We want to add a robot to our catalogue that runs on rails on top of a storage grid, fetches a tote from the stack below and carries it to a picking station. The buyers are integrators fitting out small and mid-size grocery warehouses, and their own technicians look after the fleet. Worn tyres and batteries therefore have to be changed with hand tools in half an hour. Plan for 400 robots a year at about €28,000 each to build. We're machine builders with a small assembly crew, and there's no money for large moulds or casting tools.

The grid is fixed. Cells are 760 x 560 mm, and the crossed rails have an inner guide lip 10 wide and 8 high, broken at the crossings. The robot may cover one cell only, with at least 4 mm left between two that pass. Totes are up to 650 x 450 x 360 outside, 601 to 606 x 401 to 406 inside. Each end has two windows 60 x 20, 210 apart and 11 under the rim. Corner angles on the grid's uprights guide whatever goes down. Stacks are 21 totes deep, the top rim lies 102 below the rails, a full tote is 35 kg, and I want the bottom one up in 10 seconds.

On the rails it should do 4 m/s and accelerate at 2 m/s² with a full tote. Going from one rail direction to the other may take a second, and an emergency stop from full speed 4 m. Keep the empty robot under 190 kg for the sake of the rails. It has to run 6 hours on a charge at about 200 W average. Our dock comes down from above with two 48 V contacts, 124 apart. If a robot dies out there, the rescue truck pulls it up by one point in the middle of the top, tote and all. It's a dry indoor site with some cardboard dust.

---

**Fifty-five millimetres of wall**

The cell is 760 x 560 and the tote 650 x 450, so 55 mm remain on each side. Half the passing gap takes 2 of them. Guides, structure, wheels and motors must fit into the other 53.

A body that overhangs the next cell would give more room, but the brief allows one cell. So the tote goes up into an open-bottomed body, with the wheels in its walls and the hoist and electronics above. From the tote outwards, a side holds 1.5 play, a 3 mm HDPE guide, an 8 mm carrier plate, and 40.2 to the outermost screw head: 52.7 in all.

I size the drives for the limit, in all but the wheel motors' heating: 190 kg plus 35 kg, or 225 kg and 2,207 N.

**Wheels that contain their motors**

A geared motor beside each wheel would reach into the tote's space, and a belt from above would have to follow a moving wheel. A frameless outrunner, 142 across and 30 wide, fits inside a 160 wheel. At 4 m/s the wheel turns at 4 / (π x 0.16) = 7.96 rev/s, or 477 rpm.

Four wheels drive at a time. Each needs 225 x 2 / 4 x 0.08 = 9.0 N m, and the motor peaks at 12. Its continuous rating is 4.9 N m. At the expected mass I estimate 4.8 rms over a working cycle, which leaves no real margin and must be tested. At 225 kg it would be 4.8 x 225 / 185 = 5.8, which is too much: the robot must stay near 150 kg empty, or get a stronger motor.

The tyre's crown lies midway between two sealed 6904 bearings, so neither takes the load alone. The TPU tyre is moulded onto an aluminium rim, over a raised land and through twelve holes. At 3,200 tyres a year this small mould pays. Eight M3 screws release rim and tyre, and the motor stays in place.

**Changing direction without turning**

One set of wheels must leave the rails while the other runs. With one fixed set and one moving set, 30 mm of clearance both ways needs a 60 mm stroke. I let all four carriers move 30 instead. Lifted wheels pass the 8 mm guide lip with 22 to spare. Parked, all eight wheels stand on the rails, and the crossed sets lock each other, so the wheels need no parking brake.

Each face has a 200 W servo and a 12 x 5 ball screw. They push a slider 70 mm, and its two rollers run in hardened tracks on the carrier. The ramp rises 30 over 54. Two lifts share the weight, so a slider needs 1,104 x 30 / 54 = 613 N before friction. The servo gives 2π x 0.64 x 0.9 / 0.005 = 724 N continuously. A 60 mm rise on the same slider would ask 1,227 N. The tracks end in flats, which carry the robot without current; on the ramp a spring brake holds it.

Each carrier runs on two size 12 profile rails with four carriages. The rails sit in milled seats on four corner posts.

**7.75 metres of lift in a shallow roof**

The gripper's home is 418 above the rails, so the bottom tote is 418 + 102 + 20 x 360 = 7,720 down, plus 30 with the body raised. Rope on a grooved 100 mm drum would need 25 turns side by side, about 60 mm of width, and would wander along the drum. Stainless tape, 20 x 0.15, winds on itself in a spool 26 wide and stays in line.

One 750 W servo with a 7:1 gearbox turns two shafts through 2:1 belts, and each shaft carries two spools. Four separate motors would have to be kept level by control; here the belts do it.

Tote and gripper weigh about 40 kg, or 390 N. The winch gives 30.5 N m / 0.05 m = 610 N at the full coil. Its brake holds 4.5 x 14 = 63 N m where the load asks 20. A tape carries about 98 N and breaks at 3.9 kN. Its bend round the 91.5 mm spool governs, with 190,000 x 0.15 / 91.5 = 311 MPa at each winding.

**Finding and holding the tote**

The gripper is a folded aluminium tray with acetal shoes in its corners. Over the shoes it measures 650 x 450, like a tote, so the same uprights guide it. Tapered pins centre it inside the rim.

At each end a stainless slide pushes two hooks into the windows. A 7 mm crank moves it 14 mm and stops at dead centre both ways; the worm gear behind it locks itself. The hooks reach 311 from the middle. In the largest tote, pushed 3 aside, they still enter by 5. If one hook takes a whole end's 172 N at its tip, its root bends with 172 x 22 / 60 = 63 MPa; the steel yields at 205.

Slopes on carriers and guides catch a rising tote that is up to 10.5 aside.

**Two flat batteries**

A single pack above the hoist would put 19 kg at the top of a narrow machine. Two 48 V, 20 Ah packs, each 26 thick, fit behind the side panels above the wheels. The price is that they ride on moving carriers, so their leads flex at every change of direction.

Each wheel carrier has its own two-channel drive, so one loom with supply and CAN serves its motors and sensors. The gripper's cable comes from a spring reel. Roof contacts meet the dock.

An emergency stop first brakes with the motors. After 2 s it drops torque and supply, and the spring brakes of hoist and lifts fall in. A brake resistor on the deck takes what the packs can't.

**Made without large tools**

Mass decides for aluminium: the 8 mm deck weighs 6 kg before its holes, and would weigh 18 in steel. Plates are laser-cut and milled, and bars are sawn and drilled in jigs. Walls and lid are sheet.

The large curved covers are vacuum formed from ABS. An injection mould for a cover 530 x 489 would need far more than 800 covers a year. Both end covers come off one forming tool; the second only has different openings routed.

**Assembly and service**

Bearers, lifts and hoist go on the deck first, then the side walls. Each side carrier is joined to its two posts on the bench. The frame's holes for the posts' bolts have 0.75 float each way, so the guides set the posts' distance before the bolts are tightened. Batteries and end carriers follow, then one end wall, the electronics tray and the other end wall. The gripper is hung from below, then lid and covers go on.

The lid opens 45° on a gas strut, once four lock pins are drawn.

**Check against the brief**

- One cell, 4 mm gap: one cell is met, the gap only with both robots centred on their rails. Over the screw heads it measures 755.0 x 555.4, which leaves 5.0 and 4.6, so 0.3 of side play in each robot uses up the margin. The play is to be measured before release; if it is more, side covers, end covers and cap need flush screws.
- 35 kg totes of the given size: met for size; hooks, tapes and winch carry the load by calculation, the tapes' fatigue life is still to be worked out, and the whole gripper is to be load-tested.
- Bottom tote in 10 s: 7.75 m at 1.07 m/s takes 7.2 s plus ramps; to be timed under load.
- 4 m/s and 2 m/s²: met for peak torque, 9.0 of 12 N m. Speed isn't shown: 4 m/s takes 477 of the drive's 480 rpm, and the torque left there on low packs must be read from the motor's curve; motor heating and battery current at full speed to be tested.
- Change of direction in 1 s: one set returns and the other pushes, 2 x 70 / 250 = 0.56 s plus ramps; to be timed.
- Stop in 4 m: four wheels brake with 600 N, which gives 3.0 m at 225 kg and leaves 1.0 m, or 0.25 s, for the reaction. The rear wheels unload, so this must be tested. The wheels have no friction brake; without supply they rely on shorted windings. That stop needs its own test, from 4 m/s at 225 kg with the supply cut; if it runs past 4 m, the wheels need spring brakes on the carriers above the tyres, since the hubs are full.
- Under 190 kg: estimated at 150 kg; to be weighed.
- 6 hours: met, with 1,920 Wh / 200 W = 9.6 h nominal.
- Dock: met, with contacts 124 apart.
- Rescue from above: strong enough by calculation, and still to be tested. A robot must not hang on bending sheet, so the lifting beam reaches from one side of the lid to the other, and two M5 screws hold it at each end. Its middle, 25 x 40 less the knob's 12 mm hole, bends with 2,207 x 444 / 4 / 3,467 = 71 MPa. Each screw bears on the lid's 3 mm side with 552 / 15 = 37 MPa, and four 8 mm lock pins bear on the 2 mm walls with 552 / 16 = 34.5 MPa. The beam's alloy yields at 240, the sheet's at 160. Beam, lid and walls need a proof load; that and the stop without supply hold up the release.
- Service in half an hour: a tyre takes eight screws, to be timed. A battery needs 27 screws out of panel and cover and four out of the pack; to be timed. That is the weak spot of the slim wall. Both packs make 62 screws, all eight tyres 64; if the packs take too long, the panels need quarter-turn fasteners.
- Cardboard dust: not met yet. Wheel bearings are sealed and a shield closes each motor's back, but the fans have no filters, and dust also gets past them to the hot brake resistor. A mat inside the vent covers would not stop it: their rims stand 21.5 off the end walls, and the air would go round. Where to filter, and how to keep dust off the resistor, has to be worked out, and the model below has neither. A test must then show that enough air still passes. Dust on a hot resistor can burn, so this too holds up the release.
- 400 a year: served by jigs, forming tools, one extrusion die and one small tyre mould. Whether the crew can build that many isn't shown; the hours per robot have to be worked out.
- €28,000: not costed. Bought drives, plain bar and plate, and shared cover tooling serve it.

design.py (build123d, millimetres) builds the pieces and their assembly, and ends with product, the parts list, where each made piece names the folder of its shop programs. Its other words: bodies: what moves as one, the first standing still; joins: how the copies of a body hold; joints: a tree, each at 0 in the pose drawn; stops: copies that meet at the end of a range; loops: pins that close a linkage; couples: gears, screws, belts and cables; followers: pushed along until they touch; rolls: how it runs on the floor; cables: drawn only; order: each copy with the way it comes from, and how far; show: about six seconds of the product at work; along: threaded on before the wire is fixed; digs: goes into the ground; yearly: how many are made in a year; spec: the ratings, loads, sizes and flows of such a product; drives: what moves each axis; tools: tool points with their payload; harnesses: wires and cables with their ends, holds and runs, cut to length. Part 1 of 5:

FILE: design.py
"""Single-cell grid tote robot: eight hub-motor wheels on four sliding carriers, a four-tape hoist and a latching gripper."""
import math
from collections import defaultdict

from build123d import *


# Pieces of a face are drawn as seen from outside: x to the right, y the height above the rail, z out from the carrier plate.
FACES = {"front": (0, 237.5), "right": (90, 337.5), "back": (180, 237.5), "left": (270, 337.5)}  # turn, middle to carrier face
SIDES, ENDS = ("front", "back"), ("right", "left")
SIDE_OUT, END_OUT = FACES["front"][1], FACES["right"][1]
# The grid's tote is 650 x 450 x 360 at most, and 601 to 606 x 401 to 406 inside; each end has two windows 60 x 20, 210 apart and 11 under the rim
PAYLOAD, TOTE_W, TOTE_PLAY = 35, 450, 1.5  # kg; the tote's width, and its play a side
LEAD_IN = math.tan(math.radians(60))  # height over depth of the slopes that lead gripper and tote in
CELL_X, SHOW_DEPTH = 760, 520  # to the next cell, and down to its top tote
STACK, TOTE_H = 21, 360  # totes in the deepest stack, and the height of each
CLEAR = {3: 3.4, 4: 4.5, 5: 5.5, 6: 6.6, 8: 9, 12: 13.5}  # ISO 273 clearance holes
WASHER_T, CLINCH_HOLE = 1.6, 5.4  # ISO 7089, M6 and M8; self-clinching nut M4
DOWEL_D, DOWEL_L, DOWEL_FIT = 4, 14, 0.02  # ISO 2338; by so much a reamed hole is tight or loose
SINK = 2.24  # ISO 10642 head over thread diameter
X, Y, Z = Vector(1, 0, 0), Vector(0, 1, 0), Vector(0, 0, 1)


def both(*values):
    return [s * v for v in values for s in (-1, 1)]


def grid(xs, ys):
    return [(x, y) for x in xs for y in ys]


def moved(points, by):
    return [(x + by[0], y + by[1]) for x, y in points]


def circle(d, count, start=0, at=(0, 0)):
    turns = [math.radians(start + 360 * k / count) for k in range(count)]
    return [(at[0] + d / 2 * math.cos(t), at[1] + d / 2 * math.sin(t)) for t in turns]


# Frame
POST_X, POST_Y, POST_W, POST_D = 324, 250.5, 20, 45
POST_FOOT, POST_TOP, POST_EYE, POST_SEAM = 17, 805, 792, 495
POST_IN, POST_OUT = POST_Y - POST_D / 2, POST_X + POST_W / 2
SEAM_H, SEAM_DEPTH = 12, 1
LONG_SEAM_X, LONG_SEAM_W = 3, 2  # up the post's outer face
POST_LEAD = 7.5
WALL_T, WALL_HALF = 2, 328
WALL_IN = POST_IN - WALL_T
WALL_SCREW_X, WALL_SCREWS = 319, (540, 620, 700, 755)
CAM_GAP, CAM_WINDOW = 135, (486, 600)  # half width and heights of the way for the cams
LOOM_WINDOW = (-140, 140, 618, 704)
END_WALL_T, END_WALL_HALF, END_WALL_FOOT, END_WALL_EAR, END_WALL_TOP = 3, 254, 533, 750, 768
END_WALL_SCREW_U, END_WALL_SCREWS = 247, (560, 640, 720)
END_WINDOW = (-50, 2, 724, 748)
FAN_AT, FAN_W, FAN_T, FAN_PITCH = (-180, 652), 80, 25, 71.5
GRILLE_SLOT, GRILLE, FINGER_GAP = 8, range(-33, 34, 11), 25
FAN_SCREWS = circle(FAN_PITCH * math.sqrt(2), 4, 45, FAN_AT)
DECK_Z, DECK_T, DECK_HALF_X, DECK_HALF_Y = 490, 8, 320, 220.5
DECK_TOP = DECK_Z + DECK_T
BAR_W, BAR_H = 25, 40  # section of the bearers and the roof beam
LONG_BEARER_Y, SHORT_BEARER_X = WALL_IN - BAR_W / 2, 295.5
BEARER_BOLT_X, BEARER_BOLTS = 321, (462, 480)
POST_FLOAT = 0.75  # each way along x, until the post's bolts are tightened
LONG_BEARER_SCREWS, SHORT_BEARER_SCREWS = both(40, 115, 250), both(40, 115)
BEARER_SCREWS = grid(LONG_BEARER_SCREWS, both(LONG_BEARER_Y)) + grid(both(SHORT_BEARER_X), SHORT_BEARER_SCREWS)

# Profile rails, size 12 miniature with long carriages
RAIL_L, RAIL_W, RAIL_H, RAIL_GRIP = 270, 12, 8, 3.5
RAIL_HOLES, RAIL_SCREWS = range(-125, 126, 25), range(-125, 126, 50)
RAIL_SEAT, RAIL_STOP_ASIDE, RAIL_STOPS = 1.5, 10.5, both(RAIL_L / 2 + 2)  # on the posts: milled seat, and screw heads that keep the carriages on
BLOCK_L, BLOCK_W, BLOCK_H, BLOCK_THREAD = 45.4, 27, 13, 3.5
BLOCK_HOLES = grid(both(10), both(10))
SIDE_RAIL_A, SIDE_RAIL_Z, SIDE_BLOCKS = 16, 495, (415, 600)
END_RAIL_U, END_RAIL_Z, END_BLOCKS = 243, 325, (250, 430)

# Wheels
WHEEL_D, WHEEL_FACE, TYRE_CROWN = 160, 39, 24
AXLE_Z = WHEEL_D / 2
WHEEL_U = {"front": 208, "back": 208, "right": 195, "left": 195}  # half the wheelbase
PILOT_D, PILOT_L, AXLE_PCD = 40, 5, 54
AXLE_SCREWS = circle(AXLE_PCD, 6, 30)
BEARING_BORE, BEARING_D, BEARING_W = 20, 37, 9  # 6904
BEARING_Z, SHIM_T = 14.5, 1
HUB_SEAT, JOURNAL_D = BEARING_D - 0.025, BEARING_BORE - 0.02  # P7 for the outer rings, which turn under the load; g6 for the inner rings
CLIP_Z = BEARING_Z + 2 * BEARING_W + SHIM_T
CLIP_T, CLIP_GROOVE_D, CLIP_GROOVE_W = 1.2, 19, 1.3  # DIN 471, 20
BORE_CLIP_T, BORE_GROOVE_D, BORE_GROOVE_W = 1.5, 39, 1.6  # DIN 472, 37
STATOR_BORE, STATOR_D, STATOR_Z, AXLE_FLANGE, AXLE_END, AXLE_BORE = 72, 128, 3, 12, 37, 10
ROTOR_D, ROTOR_SEAT, ROTOR_END = 142, 136, 33.7  # back iron, and its seat on the disc
RIM_BORE, RIM_D, RIM_RING, RIM_EYE, RIM_BACK, RIM_WEB = ROTOR_D + 0.2, 148, 140, 120, 1, 35
LAND_D, LAND_FROM, LAND_TO = 150, 10, 30  # raised on the rim, it holds the tyre sideways
TYRE_KEYS, TYRE_KEY_D, TYRE_KEY_Z = 12, 4.5, 5.5  # holes through the rim, which the tyre fills: 0.9 MPa of shear at peak torque
DISC_BACK, HUB_D, HUB_BACK = 30, 46, 13
DISC_SCREWS = circle(129, 8, 22.5)
ENCODER_Z = 15
LEAD_WINDOWS, LEAD_SLOT_W, LEAD_EXIT = [(40, 62), (88, 135)], 14, (44, 58)  # way of the stator's lead through the carrier, from the axle
LEAD_GROOVE_W, LEAD_GROOVE_DEPTH = 12, 7  # in the carrier's back, from window to window, where the lead passes rim and tyre
AXLE_PROFILE = [(PILOT_D / 2 - 0.5, -PILOT_L), (PILOT_D / 2 - 0.02, 0.5 - PILOT_L), (PILOT_D / 2 - 0.02, 0), (STATOR_BORE / 2 + 1, 0), (STATOR_BORE / 2 + 1, RIM_BACK),
                (STATOR_BORE / 2 - 0.03, RIM_BACK), (STATOR_BORE / 2 - 0.03, AXLE_FLANGE - 0.5), (STATOR_BORE / 2 - 0.5, AXLE_FLANGE), (BEARING_BORE / 2 + 2, AXLE_FLANGE),
                (BEARING_BORE / 2 + 2, BEARING_Z), (JOURNAL_D / 2, BEARING_Z), (JOURNAL_D / 2, AXLE_END - 0.5), (BEARING_BORE / 2 - 0.5, AXLE_END)]
RIM_OUTSIDE = [(RIM_D / 2, RIM_BACK), (RIM_D / 2, LAND_FROM), (LAND_D / 2, LAND_FROM), (LAND_D / 2, LAND_TO), (RIM_D / 2, LAND_TO),
               (RIM_D / 2, RIM_WEB), (RIM_D / 2 - 2, RIM_WEB + 2), (RIM_RING / 2, RIM_WEB + 2), (RIM_RING / 2, WHEEL_FACE - 0.5), (RIM_RING / 2 - 0.5, WHEEL_FACE)]
RIM_INSIDE = [(RIM_BORE / 2 + 0.3, RIM_BACK), (RIM_BORE / 2, RIM_BACK + 0.3), (RIM_BORE / 2, ROTOR_END + 0.3), (ROTOR_SEAT / 2 + 0.2, ROTOR_END + 0.3), (ROTOR_SEAT / 2 + 0.2, RIM_WEB),
              (RIM_EYE / 2, RIM_WEB), (RIM_EYE / 2, WHEEL_FACE)]
DISC_OUTSIDE = [(HUB_D / 2 - 0.5, HUB_BACK), (HUB_D / 2 - 0.02, HUB_BACK + 0.5), (HUB_D / 2 - 0.02, ENCODER_Z + 8), (HUB_D / 2 + 2, ENCODER_Z + 8), (HUB_D / 2 + 2, DISC_BACK - 4),
                (HUB_D / 2 + 6, DISC_BACK), (ROTOR_SEAT / 2 - 0.03, DISC_BACK), (ROTOR_SEAT / 2 - 0.03, RIM_WEB), (RIM_EYE / 2 - 0.03, RIM_WEB), (RIM_EYE / 2 - 0.03, WHEEL_FACE - 0.5), (RIM_EYE / 2 - 0.5, WHEEL_FACE)]
DISC_INSIDE = [(BEARING_D / 2 - 2, HUB_BACK), (BEARING_D / 2 - 2, BEARING_Z), (HUB_SEAT / 2, BEARING_Z), (HUB_SEAT / 2, WHEEL_FACE - 0.5), (BEARING_D / 2 + 0.5, WHEEL_FACE)]
ODOMETER_D, ODOMETER_U, ODOMETER_FACES = 60, -86, ("right", "back")
ODOMETER_SCREWS = [(-40, 36), (-24, 52)]
# A rail's inner guide lip is 10 wide and 8 high, lies under the carrier plate, and is broken at each crossing to let the other wheels through
LASER_AT, LASER_TILT = (72, 36), 30  # the beam leans inward onto the lip's middle: it reads 28 on the lip and 37.5 in a crossing
WEDGE_W, WEDGE_TOE, WEDGE_SEAT, WEDGE_SCREWS = 30, 3, 4, grid((0,), (13, 24))
LASER_T, LASER_SCREWS = 14, grid(both(10), (20,))
LASER_SEAT = Pos(0, 0, WEDGE_TOE) * Rot(LASER_TILT, 0, 0)

# Carriers
PLATE_T, PLATE_FOOT, PLATE_LEAD = 8, 22, 6
LEAD_Z = LEAD_GROOVE_DEPTH / 2 - PLATE_T
SIDE_HALF, SIDE_TOP = 311, 735
END_HALF, END_TOP = 226.5, 500
STILE_W, STILE_D, STILE_FOOT = 15, 32, 256
STILE_U = POST_X - POST_W / 2 + RAIL_SEAT - BLOCK_H - STILE_W / 2
STILE_BOLTS = (340, 460, 540, 660)
SILL_H, SILL_FOOT, SILL_HALF, HEAD_HALF, SILL_BOLTS = 25, 260, 258, STILE_U - STILE_W / 2, both(60, 225)
SILL_Z, HEAD_Z = SILL_FOOT + SILL_H / 2, SIDE_TOP - SILL_H / 2  # both bars reach behind the side panel's edges
SILL_SCREW_Z, HEAD_SCREW_Z = 266, 725
BEZEL_SIDE_SCREWS, BEZEL_TOP_SCREWS = (297, 397, 497, 597, 697), [0, *both(100, 200, 275)]
SKIN_T = 3
PANEL_HALF, PANEL_FOOT, PANEL_TOP, PANEL_LAP = 284, 278, 715, 15
SKIRT_HALF, SKIRT_TOP, SKIRT_ARCH = 304, 275, 95
SILL_SCREWS, SKIRT_CORNER_Z, SKIRT_FOOT_SCREW = [0, *both(97, 120, 250)], 263, (0, 44)
SKIRT_SCREWS = grid(SILL_SCREWS, (SILL_SCREW_Z,)) + grid(both(STILE_U), (SKIRT_CORNER_Z,))
ODOMETER_ARCH = 36
GUIDE_BAR_L, GUIDE_BAR_H, GUIDE_BAR_IN, GUIDE_BAR_OUT = 270, 17, 206, 257
GUIDE_BAR_STEP = POST_OUT - RAIL_SEAT + BLOCK_H - END_OUT
GUIDE_BAR_Z, GUIDE_BAR_BOLT_U, GUIDE_BAR_BOLTS = sum(END_BLOCKS) / 2, 215, both(35, 100)
BATTERY_HALF, BATTERY_FOOT, BATTERY_TOP, BATTERY_T, BATTERY_EAR = 240, 290, 636, 26, 5  # the pack lies 6 below its frame and 9 behind the panel
BATTERY_EAR_U, SHOULDER_U, SHOULDER_Z = 249, -180, 612
BATTERY_SOCKET, BATTERY_DATA = ((u, SHOULDER_Z, BATTERY_T / 2) for u in (-222, -196))
BATTERY_SCREWS, BATTERY_HOOKS = grid(both(BATTERY_EAR_U), (375, 585)), grid(both(BATTERY_EAR_U), (500,))
HANGER_D, HANGER_L, HOOK_DEPTH = 7, 6, 10  # DIN 923, M5: the pack hangs on two of them while its screws are out
DRIVE_L, DRIVE_W, DRIVE_H, DRIVE_Z = 140, 90, 26, 205
DRIVE_SCREWS = grid(both(64), both(39))
SIDE_FRAME_BOLTS = grid(both(STILE_U), STILE_BOLTS) + grid(SILL_BOLTS, (SILL_Z, HEAD_Z))
BEZEL_SCREWS = grid(both(STILE_U), BEZEL_SIDE_SCREWS) + grid(BEZEL_TOP_SCREWS, (HEAD_SCREW_Z,))
RUB_BLOCKS, RUB_L, RUB_W, RUB_T, RUB_A, RUB_SEAT, RUB_SCREWS = (297, 697), 50, 22, 10.5, 24, 5, both(14)
SIDE_WINDOWS = [(*u, *z) for u in ((-230, -95), (-60, 60), (95, 230)) for z in ((290, 430), (455, 510))] + [(-230, -150, 540, 640), (150, 230, 540, 640), (-125, 125, 640, 704)]
END_WINDOWS = [(-122, -20, 275, 430), (20, 122, 275, 430)]

# Cavity: 653 x 453 between the guides on the carriers' backs
LINER_T, LINER_FOOT, LINER_TOP, AXLE_HATCH = 1, 40, 446, 70
TOTE_GUIDE_W, TOTE_GUIDE_T = 20, SIDE_OUT - PLATE_T - TOTE_W / 2 - TOTE_PLAY
TOTE_GUIDE_FOOT = math.ceil(PLATE_FOOT + PLATE_LEAD * LEAD_IN)  # plate and strip together catch a tote 10.5 aside, the gripper 13
TOTE_GUIDE_U, TOTE_GUIDE_SCREWS = {"front": 268, "back": 268, "right": 147, "left": 147}, (50, 170, 330, 430)
LEAD_COVER_AT, LEAD_COVER_W, LEAD_COVER_H, LEAD_COVER_SCREWS = 89, 60, 44, grid((0,), both(12))  # over each motor lead's groove, from the axle
LEAD_COVERS = {face: grid(both(u - LEAD_COVER_AT), (AXLE_Z,)) for face, u in WHEEL_U.items()}
LEAD_COVER_HOLES = {face: [p for at in places for p in moved(LEAD_COVER_SCREWS, at)] for face, places in LEAD_COVERS.items()}

# End covers
COVER_IN, COVER_DRAFT = 35, 3
VENT_PITCH, VENT_W, VENT_FOOT_ROW = 43.5, 22, 570
VENT_COLUMNS = [VENT_PITCH * k for k in range(-5, 6)]
VENT_HALF, VENT_FOOT, VENT_TOP, VENT_CORNER, VENT_RIM, VENT_T = 260, 521, 755, 36, 21, 2.3
VENT_IN = COVER_IN - 0.5
VENT_SCREWS = grid(both(193), (546, 735))
VENT_SLOT = (-VENT_PITCH - 13, -VENT_PITCH + 13, 532, VENT_FOOT_ROW + VENT_W / 2)
COVER_HALF, COVER_FOOT, COVER_TOP, COVER_CORNER, COVER_ARCH, COVER_RIM = 265, 24, 513, 40, 91, 6
COVER_T, COVER_WALL = 2.8, 2.3  # 3 mm sheet as drawn: face and side walls
END_LOOM_U, LOOM_NOTCH_L, LOOM_NOTCH_DEPTH = 160, 36, 12  # in the top rim, behind the vent cover
LASER_NOTCH_L = 12  # in the bottom rim, for the rail sensor's beam
POCKET_W, POCKET_DEPTH = 24, 1
POCKET_ROWS = [331 + VENT_PITCH * k for k in range(4)]
COVER_EDGE_SCREWS = grid(both(VENT_COLUMNS[-1]), (POCKET_ROWS[0], POCKET_ROWS[3]))
COVER_MID_SCREWS, COVER_FOOT_SCREW = [(0, POCKET_ROWS[0]), (0, POCKET_ROWS[2])], (0, 48)

# Wheel lifts: x along the face, y in from the carrier's back, z up from the deck
LIFT, SLIDE, CAM_FLAT, CAM_BLEND = 30, 70, 8, 16
ROLLER_D, ROLLER_U, ROLLER_H, STUD_SEAT = 16, 75, 50, 6.02
ROLLER_WASHER_T = 1.2  # DIN 988 S; it sets the 11 wide ring on the middle of its track
CAM_L, CAM_H, CAM_T, CAM_SLOT = 110, 66, 12, ROLLER_D + 0.3
CAM_Z = DECK_TOP + ROLLER_H + LIFT / 2
ROLLER_PATH = [(-SLIDE / 2, -LIFT / 2), (CAM_FLAT - SLIDE / 2, -LIFT / 2), (SLIDE / 2 - CAM_FLAT, LIFT / 2), (SLIDE / 2, LIFT / 2)]
RELIEF_W, RELIEF_DEPTH = 20, 1.5  # in the carrier's back, for the roller's head
RELIEFS = [moved(leg, (u, CAM_Z)) for u in both(ROLLER_U) for leg in zip(ROLLER_PATH, ROLLER_PATH[1:])]
CAM_SCREWS = [(s * x, s * y) for s in (1, -1) for x, y in ((-10, -26), (42, -12))]
SLIDER_L, SLIDER_W, SLIDER_H, SLIDER_V, SLIDER_GRIP = 196, 30, 45, 28.5, 17
SLIDER_BLOCKS = both(29, ROLLER_U)  # two carriages share each roller's load and its moment
STOP_PIN_D, STOP_PIN_L, STOP_PIN_V, DATUM_PIN_L = 10, 30, 18, 10
SLIDER_STOPS = grid(both((SLIDER_L + SLIDE + STOP_PIN_D) / 2 + 1), (STOP_PIN_V,))  # 1 beyond the stroke
RAIL_DATUMS = grid(both(100), (SLIDER_V + (RAIL_W + DOWEL_D) / 2,))
SCREW_V, SCREW_H, SCREW_D, SCREW_LEAD = 76, 32, 12, 5
THREAD_FROM, THREAD_TO = -118, 4
NUT_U, NUT_D, NUT_L, NUT_FLANGE = -102, 24, 30, 10
NUT_SCREWS = circle(32, 4, 45)
YOKE_H, YOKE_BOLTS = 40, both(10)
YOKE_REACH = SCREW_V - SLIDER_V - SLIDER_W / 2
STAND_FEET = both(18)
THRUST_D, THRUST_W, THRUST_T, THRUST_SCREWS = 26, 12, 15, grid(both(19), (0,))
TAIL_D, TAIL_W, TAIL_T = 22, 7, 12
TAIL_SEAT = TAIL_W + 1  # the 608 floats; the thrust bearing alone locates the screw
LIFT_BLOCK_W, LIFT_BLOCK_TOP, KEEPER_T = 50, 19, 4
LIFT_MOTOR_U, LIFT_MOTOR_W, LIFT_MOTOR_L, LIFT_PILOT, LIFT_PLATE_T = 72, 60, 110, 50, 15
LIFT_PILOT_L, LIFT_PILOT_SEAT = 3, 3.5  # the pilot of a 60 mm servo flange, and the depth of its seat
LIFT_MOTOR_SCREWS = circle(70, 4, 45)
LIFT_SOCKET_U = 117
COUPLING_U, COUPLING_SCREWS = THREAD_TO + 22, [(3.5, 5), (6.5, 25)]  # the shafts' flats, and where along the coupling
LIFT_FEET = {"Tail block": THREAD_FROM - TAIL_T / 2, "Thrust block": THREAD_TO + THRUST_W - THRUST_T / 2, "Lift motor plate": LIFT_MOTOR_U - LIFT_PLATE_T / 2}

# Hoist
HOIST_TRAVEL = SHOW_DEPTH + (STACK - 1) * TOTE_H + LIFT  # to the bottom tote, also with the body raised
TAPE_W, TAPE_T, TAPE_X, TAPE_Y = 20, 0.15, 215, 168
COIL_D, SPOOL_D, SPOOL_FLANGE_D, SPOOL_CHEEK, SPOOL_L = 100, 91.5, 120, 2.5, 26  # 28.3 turns, of which 2.7 stay on
SPOOL_Y = TAPE_Y - SPOOL_L / 2
LOW_COIL_D = math.sqrt(COIL_D ** 2 - 4 * TAPE_T * HOIST_TRAVEL / math.pi)  # at full depth
PAY_OUT = math.pi * (COIL_D + LOW_COIL_D) / 2 / 360  # mm of tape a degree over the whole travel; it is 4% more at home and 4% less at full depth
CLAMP_SEAT, CLAMP_W, CLAMP_T, CLAMP_SCREWS = SPOOL_D / 2 - 2.5, 10, 2, both(5)
SHAFT_X = {"right": TAPE_X - COIL_D / 2, "left": -TAPE_X - COIL_D / 2}
SHAFT_D, SHAFT_HALF, SHAFT_H = 20, 198, 145
SPOOL_BORE = SHAFT_D + 0.06
STAND_Y, STAND_W, STAND_T = 186, 50, 15
STAND_ROWS, TAKE_UP = both(STAND_Y + STAND_T / 2), 4  # each way, for the belts
DRAW_W, DRAW_H, DRAW_SCREW_H = 16, 32, 24
DRAW_X = {end: SHAFT_X[end] + s * ((STAND_W + DRAW_W) / 2 + TAKE_UP + 2) for s, end in zip((1, -1), ENDS)}
SHAFT_CLIPS = [(SPOOL_Y, -1), (SPOOL_Y + SPOOL_L, 1), (STAND_Y, -1)]  # face that the clip holds, side on which it lies
KEY_W, KEY_DEPTH, KEY_TOP, KEYWAY_W = 6, 3.5, 12.8, 6.05  # DIN 6885, 6 x 6; D10 in the hub
SHAFT_KEYS = [(-TAPE_Y, 20), (TAPE_Y, 20), (84, 50)]  # middle, length
BELT_PITCH, BELT_W, BELT_TEETH, SMALL_TEETH, LARGE_TEETH, PULLEY_W = 5, 15, 133, 30, 60, 20  # HTD 5M
HOIST_X, HOIST_H, HOIST_Y = sum(SHAFT_X.values()) / 2, 105, 45
BRACKET_W, BRACKET_T, BRACKET_FEET = 100, 12, (-38, 0, 38)
HOIST_PILOT, HOIST_SCREWS = 70, circle(90, 4, 45)  # 80 mm servo flange
PULLEY_Y = {"right": HOIST_Y + BRACKET_T + 2, "left": HOIST_Y + BRACKET_T + 2 + PULLEY_W}
REEL_X, REEL_H, REEL_D, REEL_W, REEL_HUB, REEL_CABLE_D = 58, 70, 132, 48, 18, 4
REEL_SCREWS = moved(grid(both(31), both(REEL_W / 2 + 9)), (REEL_X, 0))
DECK_SENSORS, SENSOR_SCREWS = {"HOME": (-190, 0), "LIMIT": (-165, -60)}, grid((-6,), both(9))  # the second trips the drive 2 above home
BEAM_HOLE_D = 9  # under each flat sensor
DECK_SENSOR_HOLES = [p for at in DECK_SENSORS.values() for p in moved(SENSOR_SCREWS, at)]

# Gripper, for the 650 x 450 x 360 tote
GRIP_L, GRIP_W, GRIP_T, GRIP_H = 645, 445, 3, 20
SHOE_L, SHOE_W, SHOE_H, SHOE_CORNER, SHOE_LEAD, SHOE_PROUD = 40, 24, GRIP_H - GRIP_T, 6, 3, 2.5  # over its shoes the gripper is as large as a tote
SHOE_SCREWS = [(-32, -17), (-17, -32)]
SHOES = [Pos(sx * (GRIP_L / 2 + SHOE_PROUD), sy * (GRIP_W / 2 + SHOE_PROUD)) * Rot(0, 0, 90 * k) for k, (sx, sy) in enumerate(((1, 1), (-1, 1), (-1, -1), (1, -1)))]
SHOE_HOLES = [(shoe * Pos(*p)).position for shoe in SHOES for p in SHOE_SCREWS]
PIN_D, PIN_L, PINS = 16, 55, grid(both(292), both(192))
PIN_PROFILE = [(PIN_D / 2, 0), (PIN_D / 2, PIN_L - 30), (2, PIN_L)]
TOTE_SENSOR_AT = (-110, 207.5)  # over the rim wherever the guide pins leave the tote; its short side lies toward the flange, where the floor's flat ends
TOTE_SENSOR_HOLES = moved([p[::-1] for p in SENSOR_SCREWS], TOTE_SENSOR_AT)
# At home the tapes draw the gripper into its buffers with 260 N. The hoist's peak pull takes it 5 further; its flanges are 12 under the bearers
BUFFER_D, BUFFER_H, BUFFER_Y, BUFFER_SQUEEZE = 25, 30, 170, 1
GRIP_Z = DECK_Z - BAR_H - BUFFER_H + BUFFER_SQUEEZE - GRIP_T
TAPES, TERMINAL_H = grid(both(TAPE_X), both(TAPE_Y)), 36
ANCHOR_H, ANCHOR_SCREWS, GRIPPER_BOARD_AT = 45, grid((0,), both(17)), (-100, 0)
CRANK_X, CRANK_R, CRANK_D, CRANK_H, CRANK_Z, CRANK_PIN = 243, 7, 24, 10, 11, 4
LATCH_T, LATCH_Z, LATCH_BACK, LATCH_HALF = 3, 7, 235, 140
HOOK_X, HOOK_TOE, HOOK_DROP, HOOK_Y, HOOK_W = 295, 311, 12, 105, 40
LATCH_GUIDE_X, LATCH_GUIDE_L, LATCH_GUIDE_W, LATCH_GUIDE_H, LATCH_GUIDE_LAP = 250, 64, 20, 11, 6
LATCH_GUIDE_Y = LATCH_HALF - LATCH_GUIDE_LAP
LATCH_GUIDE_SCREWS = grid(both(22), (13,))
FLAG_X, FLAG_Y, FLAG_W, FLAG_STEM = 205, -119, 16, 10  # head on the slide's tail, which runs in the guide
FLAG_REACH = FLAG_W / 2 - 3  # at each end of the stroke the flag's edge is 3 past a sensor's axis
LATCH_SENSORS = {"SHUT": (FLAG_X + FLAG_REACH, FLAG_Y), "OPEN": (FLAG_X - FLAG_REACH - 2 * CRANK_R, FLAG_Y)}
LATCH_SENSOR_D, LATCH_SENSOR_PITCH, LATCH_SENSOR_L = 8, 1, 22
LATCH_SENSOR_GAP = 0.6
HOLDER_Z, HOLDER_T, HOLDER_EDGE = GRIP_T + LATCH_GUIDE_H, 8, 11
HOLDER_SCREWS = [(u, -v) for u, v in moved(LATCH_GUIDE_SCREWS, (LATCH_GUIDE_X, LATCH_GUIDE_Y))]
PERCH_X, PERCH_TOP, PERCH_W, PERCH_T = 208, 27, 48, 2
PERCH_SCREWS, GEARMOTOR_SCREWS = grid((190,), both(17)), grid((CRANK_X - 9, CRANK_X + 24), both(9))

# Electronics tray
TRAY_Z, TRAY_T, TRAY_HALF, TRAY_LIP, TRAY_END_LIP = 725, 3, 150, 22, 30
TRAY_SCREWS = grid((-70, 40, 110), (706,))
BOARD_T, BOARD_LIFT = {"Power board": 1.5, "Control board": 1.6, "Gripper board": 1.6}, 10  # the ATO fuse holders take 1.5 at most
BOARDS = {"Power board": (260, 130), "Control board": (120, 80), "Gripper board": (110, 70)}
BOARD_HOLES = {name: grid(both(l / 2 - 5) + [0] * (l > 200), both(w / 2 - 5)) for name, (l, w) in BOARDS.items()}
POWER_PEGS = {3: grid((-121.2,), (-24, -8)) + grid((16, 32), (56.2,)), 2.4: [(-96.15, -16), (-56.4, -34), (24, 31.15), (56.4, 34), (89, 1.45), (99, 21.1)]}  # of the Mega-Fit sockets and the ATO fuse holders
SOCKETS = {  # place and turn on the board; they are numbered J1 onward
    "Power board": {"front bus": (52, -53, 0), "right bus": (66, -12, 90), "back bus": (-52, 53, 180), "left bus": (-118, 12, 270),
                    "front lift": (80, -53, 0), "right lift": (82, 53, 180), "back lift": (-78, 53, 180), "left lift": (-100, -53, 0), "hoist": (-118, -16, 270),
                    "front battery": (-60, -53, 0), "back battery": (60, 53, 180), "charge": (118, 17.5, 90), "isolator": (106, -4, 270), "contactor": (106, -42, 270),
                    "converter": (-104, 53, 180), "link": (109.5, 48, 0), "reel": (20, -53, 0), "right fan": (120, -23, 0), "left fan": (-118, 34, 0),
                    "hoist signal": (-118, -38, 270), "front pack data": (-78, -53, 0), "back pack data": (42, 53, 180), "brake resistor": (24, 53, 180)},
    "Control board": {"link": (-50, 6, 90), "coil": (50, -18, 90), "roof": (-36, -28, 0), "safety": (51, 14, 90)},
    "Gripper board": {"feed": (47, 0, 90), "right latch": (28, -28, 0), "left latch": (-28, 28, 180), "tote": (30, 28, 180)},
}
CAN_NETS, GRIP_NETS = ["CANH", "CANL", "GND"], ["GRIP_H", "GRIP_L", "GND"]  # pair and screen; the gripper has a bus of its own
DRIVE_NETS = ["+24V", "STO", "RUN"] + CAN_NETS
BUS_NETS, NODE_NETS, REEL_NETS = ["48V", "48V", "GND", "GND"] + DRIVE_NETS, ["+24V", "GND"] + CAN_NETS, ["24V_REEL", "GND"] + GRIP_NETS
LINK_NETS = ["GND", "STO", "RUN", "VSENSE", "CSENSE", "ISENSE", "DSENSE", "PRECHARGE", "CHARGE_ON"] + CAN_NETS + GRIP_NETS  # after its 24 V
DUMP_NETS = ["DUMP_IN", "DUMP_IN", "DUMP", "DUMP"]  # two contacts and two wires a pole
STOP_NETS = ["S11", "S12", "S21", "S22"]  # the stop button's two contacts
ROOF_NETS, SAFETY_NETS = NODE_NETS + ["+24V", "LAMP"] + STOP_NETS, ["+24V", "GND", "+24V", "GO", "SAFE", "STO"] + STOP_NETS
CONTROL_AT, CONTACTOR_AT, CONVERTER_AT, HOIST_DRIVE_AT = (205, 102), (185, -100), (-255, 105), (-275, -72)
CONTACTOR_D, CONTACTOR_H, CONTACTOR_STUDS, CONVERTER_SOCKET = 46, 50, grid((0,), both(11)), (50, 0, 14)
CONTACTOR_SCREWS, CONVERTER_SCREWS = grid((0,), both(31)), grid(both(54), both(26))
RELAY_AT, RELAY_SCREWS, RELAY_SOCKET = (305, 98), grid((0,), both(41)), (0, 0, 75)
RESISTOR_AT, RESISTOR_L, RESISTOR_SCREWS = (95, 84), 165, grid(both(75), (0,))  # on the deck, which takes its heat
TIE_POST_AT, TIE_POST_H = (-2, 104), 100  # holds the resistor's loom off the hoist's pulley and belts
TRAY_HOLES = {"front": (100, -108), "right": (100, 108), "back": (-158, 58), "left": (-135, -118), "hoist": (-165, -72), "reel": (10, -105), "resistor": (14, 104)}
TRAY_HOLE_D = 32

# Lid and cap
LID_HALF_X, LID_HALF_Y, LID_T, LID_TOP, LID_SKIRT = POST_OUT + END_WALL_T, WALL_IN - 1, 3, 902, 772
HINGE_Y, HINGE_L, HINGE_LEAF, HINGE_D = 140, 70, 22, 7
HINGE_HOLES, HINGE_REACH = (-24, 0, 24), 14
LOCK_PINS, LOCK_PIN_D, PIN_RING_D, PIN_RING_OUT = grid(both(82), (787,)), 8, 20, 24
TETHER_AT, TETHER_D, TETHER_T, TETHER_TIP = (15, 757), 36, 14, (20, -10)
LANYARD_AT = {"front": (-125, 745), "back": (125, 745)}
TRIM_H = 6  # rubber between the lid's free edge and the wall
STRUT_FOOT, STRUT_HEAD, STRUT_Y, LID_OPEN = (171, 746), (-130, 826), 240, 45
STRUT_L, STRUT_STROKE = math.dist(STRUT_FOOT, STRUT_HEAD), 103
EYE_D, EYE_W, EYE_PLAY = 16, 10, 0.2
PIVOT_D, PIVOT_HOLE, PIVOT_SHANK, PIVOT_PLAIN, COLLAR_D, COLLAR_FLATS = 8, 8.3, 20, 4, 20, 17  # the strut's pins
E_CLIP_D, E_CLIP_T, E_GROOVE_D, E_GROOVE_W = 14, 0.9, 7, 1  # DIN 6799, 7
COLLAR_L, E_GROOVE_Z = (STRUT_Y - POST_IN + side for side in both(EYE_W / 2 + EYE_PLAY))
PIVOT_TIP = E_GROOVE_Z + 4
PIVOT_PROFILE = [(PIVOT_D / 2 - 1, -PIVOT_SHANK), (PIVOT_D / 2, 1 - PIVOT_SHANK), (PIVOT_D / 2, 0), (COLLAR_D / 2, 0),
                 (COLLAR_D / 2, COLLAR_L), (PIVOT_D / 2, COLLAR_L), (PIVOT_D / 2, PIVOT_TIP - 1), (PIVOT_D / 2 - 1, PIVOT_TIP)]
DOUBLER_L, DOUBLER_W, DOUBLER_T = 80, 36, POST_IN - LID_HALF_Y
BEAM_HALF, BEAM_SCREWS, BEAM_WAYS, BEAM_WAY_D = LID_HALF_Y - LID_T, both(60, 150, 200), both(35, 110), 20
BEAM_END_SCREWS = (-13, -30)  # from the beam's top; they join it to the lid's sides, which carry the robot in a rescue
CAP_T, CAP_FOOT, CAP_BAND, CAP_SLOPE, CAP_CORNER, CAP_EDGE = 2.7, 807, 836, 12, 36, 8
CAP_SEAT = CAP_T + 0.42  # from standoff to screw head across the drafted skirt
CAP_HALF_X, CAP_HALF_Y, CAP_SCREW_Z, CAP_END_SCREWS = 357, 272, 822, (-175, 0, 175)  # inside, at the screws
PAD_W, PAD_L, PAD_H, PAD_CHAMFER, PAD_EYE = 220, 260, 15, 9, 56
PAD_SCREWS = grid(both(92), both(95))
CONTACT_X, CONTACT_L, CONTACT_W, CONTACT_BAR, CONTACT_T = 62, 190, 46, 16, 4
SLEEVE_D, SLEEVE_DROP = 12, 8  # copper from contact to lug
CONTACT_SCREWS = grid(both((CONTACT_W - CONTACT_BAR) / 2), both(80))
KNOB_THREAD, KNOB_SHANK, KNOB_RELIEF_D, KNOB_RELIEF_L = 12, 30, 9.4, 4
KNOB_PROFILE = [(20, 0), (20, 14), (10.5, 22), (8, 22), (8, 68), (6, 68), (6, 76), (10.5, 76), (10.5, 82), (3, 100), (1.5, 101)]
LAMP_AT, WHIP_AT, STOP_AT, ISOLATOR_AT = (-294, -146), (297, -160), (290, 172), (175, 160)
ISOLATOR_DEPTH, ISOLATOR_STUDS = 40, grid(both(10), (0,))
AERIALS = [(-252, -184), (245, 186)]
ROOF_HOLES = [(LAMP_AT, 22.5), (STOP_AT, 22.5), (ISOLATOR_AT, 40.5), (WHIP_AT, 10.5), *[(p, 10.5) for p in AERIALS]]
COMPUTER_AT, RADIO_AT, BOX_SCREWS = (-175, 110), (-175, -70), grid(both(55), both(40))
ROOF_SCREWS = grid((0,), BEAM_SCREWS) + moved(BOX_SCREWS, COMPUTER_AT) + moved(BOX_SCREWS, RADIO_AT)

# Cable tie saddles: place and the way the loom runs
SADDLE_H, SADDLE_FLOOR, RING_LUG_T = 8, 1.3, 0.8
WHEEL_SADDLES = [(-47, 116, 65), (47, 116, 115)]
SIDE_SADDLES = [(205, 205, 0), (271, 305, 90), (271, 442, 90), (271, 535, 90), (271, 628, 90), (160, 675, 0)]
BATTERY_SADDLE = (-160, 678, 0)
END_SADDLES = [(END_LOOM_U, z, 90) for z in (275, 415)]
END_WALL_SADDLE = (45, 650)
TRAY_SADDLES = [(52, -130, 90), (-60, -130, 90), (-52, 130, 90), (60, 130, 90), (290, -20, 0), (195, -20, 0), (-290, 30, 0), (-195, 24, 0), (225, 12, 0), (225, 44, 0)]
LID_SADDLES = [(225, 12, 0), (225, 44, 0), (-180, 20, 0), (-270, -95, 90), (160, -125, 0), (135, -40, 0), (40, -110, 0), (35, -36, 0), (-85, 45, 50), (245, 105, 50),
               (225, -142, -15), (-312, 20, 90), (-250, 12, 30)]
GRIPPER_SADDLES = [(0, -45, 0), (90, -30, 20), (150, -80, -45), (-50, 130, 90)]

# Clinch nuts in the 3 mm sheets
HINGE_SCREWS = [y + dy for y in both(HINGE_Y) for dy in HINGE_HOLES]
END_WALL_NUTS, WALL_HINGE_NUTS = VENT_SCREWS + FAN_SCREWS + [END_WALL_SADDLE], grid(HINGE_SCREWS, (END_WALL_TOP - HINGE_REACH,))
TRAY_NUTS = moved(CONTACTOR_SCREWS, CONTACTOR_AT) + moved(CONVERTER_SCREWS, CONVERTER_AT) + moved([p[::-1] for p in DRIVE_SCREWS], HOIST_DRIVE_AT)
TRAY_NUTS += moved(RELAY_SCREWS, RELAY_AT) + [s[:2] for s in TRAY_SADDLES]
LATCH_NUTS = [(u, s * v) for u, v in moved(LATCH_GUIDE_SCREWS, (LATCH_GUIDE_X, LATCH_GUIDE_Y)) for s in both(1)] + PERCH_SCREWS
GRIPPER_NUTS = [(s * u, v) for u, v in LATCH_NUTS for s in both(1)] + ANCHOR_SCREWS + [s[:2] for s in GRIPPER_SADDLES]


def socket_ref(board, name):
    return f"J{list(SOCKETS[board]).index(name) + 1}"


def bus_nets(name):
    """Each drive has its own fused 48 V."""
    return [f"{net}_{socket_ref('Power board', name)}" if net == "48V" else net for net in BUS_NETS]


def latch_nets(end):
    side = end[0].upper()
    return [f"{side}_M1", f"{side}_M2", "+3V3", "GND", f"{side}_A", f"{side}_B"] + [net for state in LATCH_SENSORS for net in ("+24V", "GND", f"{side}_{state}")]


# Shared features
def level(points, z):
    return [(x, y, z) for x, y in points]


def aim(point, way):
    return Plane(origin=point, z_dir=way).location


def block(x0, x1, y0, y1, z0, z1, mode=Mode.ADD):
    with Locations(((x0 + x1) / 2, (y0 + y1) / 2, (z0 + z1) / 2)):
        Box(abs(x1 - x0), abs(y1 - y0), abs(z1 - z0), mode=mode)


def rod(d, z0, z1, at=(0, 0), mode=Mode.ADD):
    with Locations((*at, (z0 + z1) / 2)):
        Cylinder(d / 2, abs(z1 - z0), mode=mode)


def drill(points, d, depth, way=Z, sink=0):
    """Holes that enter at the points of a face that looks along way."""
    below = (Align.CENTER, Align.CENTER, Align.MAX)
    with Locations(*[aim(p, way) for p in points]):
        Cylinder(d / 2, depth, align=below, mode=Mode.SUBTRACT)
        if sink:
            Cone(d / 2, sink / 2, (sink - d) / 2, align=below, mode=Mode.SUBTRACT)


def countersink(points, thread, depth, way=Z):
    drill(points, CLEAR[thread], depth, way, SINK * thread)


def turned(profile, mode=Mode.ADD):
    """A profile of (radius, z) revolved about z."""
    with BuildSketch(Plane.XZ) as section:
        Polygon(*profile, align=None)
    revolve(section.sketch, Axis.Z, mode=mode)


def ring(bore, d, z0, z1, mode=Mode.ADD):
    turned([(bore / 2, z0), (d / 2, z0), (d / 2, z1), (bore / 2, z1)], mode)


def hexagon(flats, z0, z1, mode=Mode.ADD):
    with BuildSketch(Plane.XY.offset(z0)) as section:
        RegularPolygon(flats / 2, 6, major_radius=False)
    extrude(section.sketch, z1 - z0, mode=mode)


def patch(x0, x1, y0, y1, r=0, mode=Mode.ADD):
    with Locations(((x0 + x1) / 2, (y0 + y1) / 2)):
        if r:
            RectangleRounded(abs(x1 - x0), abs(y1 - y0), r, mode=mode)
        else:
            Rectangle(abs(x1 - x0), abs(y1 - y0), mode=mode)


def window(x0, x1, y0, y1, r=8):
    patch(x0, x1, y0, y1, r, Mode.SUBTRACT)


def pierce(points, d):
    with Locations(*points):
        Circle(d / 2, mode=Mode.SUBTRACT)


def corners(sketch, points):
    return [sketch.vertices().sort_by_distance((*p, 0))[0] for p in points]


def folded(plane, path, t, width):
    """Sheet of thickness t along a path of right angles in its middle plane, bent at a radius of t."""
    points = [Vector(p) for p in path]
    normals = [Vector(), *(Z.cross(b - a).normalized() * t / 2 for a, b in zip(points, points[1:])), Vector()]
    left, right = ([p + (a + b) * side for p, a, b in zip(points, normals, normals[1:])] for side in (1, -1))
    with BuildSketch(plane) as section:
        Polygon(*right, *left[::-1], align=None)
        for k in range(1, len(points) - 1):
            inner, outer = (left, right) if normals[k].cross(normals[k + 1]).Z > 0 else (right, left)
            fillet(section.vertices().sort_by_distance(inner[k])[0], t)
            fillet(section.vertices().sort_by_distance(outer[k])[0], 2 * t)
    extrude(section.sketch, width / 2, both=True)


# Frame
def make_post():
    """The corner at +x, +y, about the middle of its section. Each rail is pushed against one edge of its milled seat."""
    outer, inner = POST_W / 2, -POST_D / 2
    with BuildPart() as post:
        with BuildSketch(Plane.XY.offset(POST_FOOT)):
            RectangleRounded(POST_W, POST_D, 1)
        extrude(amount=POST_TOP - POST_FOOT)
        drill([(WALL_SCREW_X - POST_X, inner, z) for z in WALL_SCREWS], 4, 13, -Y)
        drill([(BEARER_BOLT_X - POST_X, inner, z) for z in BEARER_BOLTS], 6, 19, -Y)
        drill([(outer, END_WALL_SCREW_U - POST_Y, z) for z in END_WALL_SCREWS], 5, 13, X)
        for s, y, z in ((1, END_RAIL_U - POST_Y, END_RAIL_Z), (-1, SIDE_OUT + SIDE_RAIL_A - POST_Y, SIDE_RAIL_Z)):
            with BuildSketch(Plane.YZ.offset(s * outer)):
                patch(y - RAIL_W / 2 - 1, y + RAIL_W / 2, z - RAIL_L / 2 - 5, z + RAIL_L / 2 + 5, 5)
            extrude(amount=-s * RAIL_SEAT, mode=Mode.SUBTRACT)
            drill([(s * (outer - RAIL_SEAT), y, z + dz) for dz in RAIL_SCREWS], 3, 8.5, s * X)
            drill([(s * outer, y + RAIL_STOP_ASIDE, z + dz) for dz in RAIL_STOPS], 3, 12, s * X)
        drill([(outer, 2, POST_EYE)], 10.5, POST_W, X, sink=14)  # eye for the recovery sling
        for x, y in ((-outer, -inner - SEAM_DEPTH), (outer - SEAM_DEPTH, inner)):
            block(x, outer, y, -inner, POST_SEAM - SEAM_H / 2, POST_SEAM + SEAM_H / 2, Mode.SUBTRACT)
        with BuildSketch(Plane.XZ.offset(inner)):
            SlotCenterPoint((LONG_SEAM_X, END_WALL_EAR / 2), (LONG_SEAM_X, END_WALL_EAR), LONG_SEAM_W)
        extrude(amount=SEAM_DEPTH, mode=Mode.SUBTRACT)
        with BuildSketch(Plane.YZ):  # leads the tote's corner in
            Polygon((inner, POST_FOOT), (inner + POST_LEAD, POST_FOOT), (inner, POST_FOOT + POST_LEAD * LEAD_IN), align=None)
        extrude(amount=POST_W, both=True, mode=Mode.SUBTRACT)
    return post.part


def make_post_mirrored():
    with BuildPart() as post:
        add(make_post())
        mirror(about=Plane.YZ, mode=Mode.REPLACE)
    return post.part


def make_side_wall(face="front"):
    with BuildPart() as wall:
        with BuildSketch():
            patch(-WALL_HALF, WALL_HALF, DECK_Z - BAR_H, POST_TOP, 2)
            window(-CAM_GAP, CAM_GAP, *CAM_WINDOW, 4)
            window(*LOOM_WINDOW)
            with Locations(*grid(both(WALL_SCREW_X), WALL_SCREWS)):
                SlotCenterToCenter(2 * POST_FLOAT, CLEAR[4], mode=Mode.SUBTRACT)
            pierce(grid(both(BEARER_BOLT_X), BEARER_BOLTS), 6 + 2 * POST_FLOAT)
            pierce(LOCK_PINS, LOCK_PIN_D + 0.3)
            if face == "back":
                pierce([(-STRUT_FOOT[0], STRUT_FOOT[1])], PIVOT_HOLE)
        extrude(amount=WALL_T)
        drill(level([TETHER_AT, LANYARD_AT[face]], WALL_T), CLINCH_HOLE, WALL_T)
    return wall.part


def make_strut_wall():
    return make_side_wall("back")


def lead_ways(face):
    """The liner leaves each motor lead open, from the axle to the far edge of its cover."""
    for s in both(1):
        window(s * WHEEL_U[face], s * (WHEEL_U[face] - LEAD_COVER_AT - LEAD_COVER_W / 2 - 1), AXLE_Z - LEAD_COVER_H / 2 - 1, AXLE_Z + LEAD_COVER_H / 2 + 1, 1)


def make_side_liner():
    """Keeps battery and leads out of the cavity; the axle screws are reached through its hatches."""
    half = TOTE_GUIDE_U["front"] - TOTE_GUIDE_W / 2 - 1
    with BuildPart() as liner:
        with BuildSketch():
            patch(-half, half, LINER_FOOT, LINER_TOP, 4)
            pierce(grid(both(WHEEL_U["front"]), (AXLE_Z,)), AXLE_HATCH)
            lead_ways("front")
        extrude(amount=LINER_T)
    return liner.part


def make_end_liner():
    half = TOTE_GUIDE_U["right"] - TOTE_GUIDE_W / 2 - 1
    with BuildPart() as liner:
        with BuildSketch():
            patch(-half, half, LINER_FOOT, LINER_TOP, 4)
            lead_ways("right")
        extrude(amount=LINER_T)
    return liner.part


def make_lead_cover():
    """Flush with the tote guides. With it off (at the ends, the guide too), a wheel's lead lifts out of its groove and the plug passes both windows."""
    half, ramp = LEAD_COVER_H / 2, TOTE_GUIDE_T * LEAD_IN
    with BuildPart() as cover:
        with BuildSketch(Plane.YZ):
            Polygon((-half, 0), (half, 0), (half - ramp, TOTE_GUIDE_T), (ramp - half, TOTE_GUIDE_T), align=None)
        extrude(amount=LEAD_COVER_W / 2, both=True)
        countersink(level(LEAD_COVER_SCREWS, TOTE_GUIDE_T), 3, TOTE_GUIDE_T)
    return cover.part


def make_tote_guide():
    """Two strips on each carrier's back; their lower ends carry on the slope of the plate's edge."""
    with BuildPart() as guide:
        with BuildSketch(Plane.YZ):
            Polygon((TOTE_GUIDE_FOOT, 0), (LINER_TOP, 0), (LINER_TOP, TOTE_GUIDE_T), (TOTE_GUIDE_FOOT + TOTE_GUIDE_T * LEAD_IN, TOTE_GUIDE_T), align=None)
        extrude(amount=TOTE_GUIDE_W / 2, both=True)
        countersink([(0, z, TOTE_GUIDE_T) for z in TOTE_GUIDE_SCREWS], 3, TOTE_GUIDE_T)
    return guide.part

def make_end_wall():
    with BuildPart() as wall:
        with BuildSketch():
            patch(-END_WALL_HALF, END_WALL_HALF, END_WALL_FOOT, END_WALL_EAR, 20)
            patch(-LID_HALF_Y, LID_HALF_Y, END_WALL_EAR - 10, END_WALL_TOP, 2)
            window(-CAM_GAP, CAM_GAP, CAM_WINDOW[0], CAM_Z + CAM_H / 2 + FINGER_GAP, 4)  # the rising carrier leaves room for a finger
            window(*END_WINDOW)
            for du in GRILLE:  # keeps fingers from the tape spool behind the fan
                with Locations((FAN_AT[0] + du, FAN_AT[1])):
                    SlotOverall(2 * round(math.sqrt((FAN_W / 2 - 3) ** 2 - du ** 2)), GRILLE_SLOT, rotation=90, mode=Mode.SUBTRACT)
            pierce(grid(both(END_WALL_SCREW_U), END_WALL_SCREWS), CLEAR[5])
            pierce(TRAY_SCREWS, CLEAR[4])
        extrude(amount=END_WALL_T)
        drill(level(END_WALL_NUTS + WALL_HINGE_NUTS, END_WALL_T), CLINCH_HOLE, END_WALL_T)
    return wall.part


def lift_points(points):
    """Where points of the four wheel lifts lie on the deck."""
    return [tuple((lift_frame(face) * Pos(u, v)).position)[:2] for face in FACES for u, v in points]


def make_deck():
    with BuildPart() as deck:
        with BuildSketch():
            patch(-DECK_HALF_X, DECK_HALF_X, -DECK_HALF_Y, DECK_HALF_Y, 8)
            with Locations(*TAPES):
                RectangleRounded(14, TAPE_W + 10, 4, mode=Mode.SUBTRACT)
            with Locations(*[(x + dx, y) for x in SHAFT_X.values() for dx, y in grid(STAND_FEET, STAND_ROWS)]):
                SlotCenterToCenter(2 * TAKE_UP, CLEAR[6], mode=Mode.SUBTRACT)
            pierce(DECK_SENSORS.values(), BEAM_HOLE_D)
            pierce([(0, 0)], 14)
        extrude(amount=DECK_T)
        drill(level(lift_points(grid(RAIL_HOLES, (SLIDER_V,))) + DECK_SENSOR_HOLES, DECK_T), 3, DECK_T)
        drill(level(REEL_SCREWS + moved(RESISTOR_SCREWS, RESISTOR_AT) + [TIE_POST_AT], DECK_T), 4, DECK_T)
        drill(level(lift_points(moved(grid(LIFT_FEET.values(), STAND_FEET), (0, SCREW_V))), DECK_T), CLEAR[5], DECK_T)
        drill(level(lift_points(grid(LIFT_FEET.values(), (SCREW_V,)) + RAIL_DATUMS), DECK_T), DOWEL_D - DOWEL_FIT, DECK_T)
        drill(level(lift_points(SLIDER_STOPS), DECK_T), STOP_PIN_D - DOWEL_FIT, DECK_T)
        drill(level([(HOIST_X + dx, HOIST_Y + BRACKET_T / 2) for dx in BRACKET_FEET] + grid(DRAW_X.values(), STAND_ROWS), DECK_T), CLEAR[6], DECK_T)
        countersink(level(BEARER_SCREWS, DECK_T), 5, DECK_T)
    return deck.part


def make_long_bearer():
    with BuildPart() as bar:
        block(-WALL_HALF, WALL_HALF, -BAR_W / 2, BAR_W / 2, -BAR_H, 0)
        drill([(x, 0, 0) for x in LONG_BEARER_SCREWS], 5, 17)
        drill([(x, BAR_W / 2, z - DECK_Z) for x, z in grid(both(BEARER_BOLT_X), BEARER_BOLTS)], 6 + 2 * POST_FLOAT, BAR_W, Y)
    return bar.part


def make_short_bearer():
    half = STAND_Y
    with BuildPart() as bar:
        block(-half, half, -BAR_W / 2, BAR_W / 2, -BAR_H, 0)
        drill([(x, 0, 0) for x in SHORT_BEARER_SCREWS], 5, 17)
        drill([(x, 0, -BAR_H) for x in both(BUFFER_Y)], 6, 24, -Z)
    return bar.part


# Wheels
def make_axle():
    with BuildPart() as axle:
        turned([(AXLE_BORE / 2, -PILOT_L), *AXLE_PROFILE, (AXLE_BORE / 2, AXLE_END)])
        ring(CLIP_GROOVE_D, BEARING_D, CLIP_Z, CLIP_Z + CLIP_GROOVE_W, Mode.SUBTRACT)
        drill(level(AXLE_SCREWS, 0), 5, AXLE_FLANGE, -Z)
    return axle.part


def make_motor_shield():
    """Closes the wheel's back; it stands inside the rim, and forms a labyrinth with rim and back iron."""
    with BuildPart() as shield:
        with BuildSketch():
            Circle(RIM_BORE / 2 - 0.5)
            pierce([(0, 0)], STATOR_BORE + 0.1)
            window(-LEAD_EXIT[1] - 0.3, 0.3 - LEAD_EXIT[0], -LEAD_SLOT_W / 2 - 0.2, LEAD_SLOT_W / 2 + 0.2, 0.5)
        extrude(amount=STATOR_Z - RIM_BACK)
    return shield.part


def tyre_keys(mode=Mode.ADD):
    with PolarLocations(RIM_D / 2, TYRE_KEYS):
        with Locations(aim((0, 0, TYRE_KEY_Z), X)):
            Cylinder(TYRE_KEY_D / 2, RIM_D - RIM_BORE + 1, mode=mode)


def make_wheel_rim():
    """With its tyre it is the wear part: undo eight screws, and it slides off the motor."""
    with BuildPart() as rim:
        turned(RIM_OUTSIDE + RIM_INSIDE[::-1])
        tyre_keys(Mode.SUBTRACT)
        countersink(level(DISC_SCREWS, WHEEL_FACE), 3, WHEEL_FACE - RIM_WEB)
    return rim.part


def make_wheel_disc():
    with BuildPart() as disc:
        turned(DISC_OUTSIDE + DISC_INSIDE[::-1])
        ring(BEARING_BORE, BORE_GROOVE_D, CLIP_Z, CLIP_Z + BORE_GROOVE_W, Mode.SUBTRACT)
        drill(level(DISC_SCREWS, RIM_WEB), 3, RIM_WEB - DISC_BACK)
    return disc.part


def make_tyre():
    r, edge = WHEEL_D / 2, RIM_WEB + 3
    with BuildPart() as tyre:
        with BuildSketch(Plane.XZ) as section:
            Polygon((r - 0.5, RIM_BACK), (r, TYRE_CROWN), (r - 0.3, edge), (RIM_RING / 2, edge), *RIM_OUTSIDE[-3::-1], align=None)
            fillet(corners(section, [(r, edge)]), 5)
            fillet(corners(section, [(r, RIM_BACK)]), 2)
        revolve(axis=Axis.Z)
        tyre_keys()
        rod(RIM_BORE, RIM_BACK, LAND_FROM, mode=Mode.SUBTRACT)
    return tyre.part


# Carriers
def wheel_seats(wheel_u):
    """Pilot bores and lead windows of a carrier's two wheels."""
    pierce(grid(both(wheel_u), (AXLE_Z,)), PILOT_D)
    for s, (near, far) in grid(both(1), LEAD_WINDOWS):
        window(s * (wheel_u - near), s * (wheel_u - far), AXLE_Z - LEAD_SLOT_W / 2, AXLE_Z + LEAD_SLOT_W / 2, 4)


def carrier_back(face):
    """The slope that leads the tote in, the grooves for the motor leads and the reliefs for the rollers."""
    with BuildSketch(Plane.YZ) as slope:
        Polygon((PLATE_FOOT, -PLATE_T), (PLATE_FOOT + PLATE_LEAD * LEAD_IN, -PLATE_T), (PLATE_FOOT, PLATE_LEAD - PLATE_T), align=None)
    extrude(slope.sketch, SIDE_HALF, both=True, mode=Mode.SUBTRACT)
    for s in both(1):
        near, far = (s * (WHEEL_U[face] - sum(span) / 2) for span in LEAD_WINDOWS)
        block(near, far, AXLE_Z - LEAD_GROOVE_W / 2, AXLE_Z + LEAD_GROOVE_W / 2, -PLATE_T, LEAD_GROOVE_DEPTH - PLATE_T, Mode.SUBTRACT)
    with BuildSketch(Plane.XY.offset(-PLATE_T)) as reliefs:
        for start, end in RELIEFS:
            SlotCenterPoint((Vector(start) + end) / 2, end, RELIEF_W)
    extrude(reliefs.sketch, RELIEF_DEPTH, mode=Mode.SUBTRACT)


def carrier_holes(face):
    """Holes that all four carriers have: tote guides, lead covers, wheels, cams, drive and rail sensors."""
    drill(level(grid(both(TOTE_GUIDE_U[face]), TOTE_GUIDE_SCREWS) + LEAD_COVER_HOLES[face], 0), 3, PLATE_T)
    countersink(level([p for u in both(WHEEL_U[face]) for p in moved(AXLE_SCREWS, (u, AXLE_Z))], -PLATE_T), 5, PLATE_T, -Z)
    countersink(level([p for u in both(ROLLER_U) for p in moved(CAM_SCREWS, (u, CAM_Z))], 0), 5, PLATE_T)
    drill(level(moved(DRIVE_SCREWS, (0, DRIVE_Z)) + ODOMETER_SCREWS + moved(WEDGE_SCREWS, LASER_AT) + [s[:2] for s in WHEEL_SADDLES], 0), 4, PLATE_T)


def make_side_carrier():
    with BuildPart() as plate:
        with BuildSketch():
            patch(-SIDE_HALF, SIDE_HALF, PLATE_FOOT, SIDE_TOP, 4)
            wheel_seats(WHEEL_U["front"])
            for opening in SIDE_WINDOWS:
                window(*opening, 15)
        extrude(amount=-PLATE_T)
        carrier_back("front")
        carrier_holes("front")
        countersink(level(SIDE_FRAME_BOLTS, -PLATE_T), 5, PLATE_T, -Z)
        drill(level(BATTERY_SCREWS + BATTERY_HOOKS, 0), 5, PLATE_T)
        drill(level([SKIRT_FOOT_SCREW] + [s[:2] for s in (*SIDE_SADDLES, BATTERY_SADDLE)], 0), 4, PLATE_T)
    return plate.part


def make_end_carrier():
    with BuildPart() as plate:
        with BuildSketch():
            patch(-END_HALF, END_HALF, PLATE_FOOT, END_TOP, 4)
            for u in both(ROLLER_U):
                patch(u - CAM_L / 2, u + CAM_L / 2, END_TOP - 20, CAM_Z + CAM_H / 2, 6)
            wheel_seats(WHEEL_U["right"])
            for opening in END_WINDOWS:
                window(*opening, 15)
        extrude(amount=-PLATE_T)
        carrier_back("right")
        carrier_holes("right")
        drill(level(moved(grid(both(GUIDE_BAR_BOLT_U), GUIDE_BAR_BOLTS), (0, GUIDE_BAR_Z)), 0), 5, PLATE_T)
        drill(level(COVER_MID_SCREWS + [COVER_FOOT_SCREW] + [s[:2] for s in END_SADDLES], 0), 4, PLATE_T)
    return plate.part
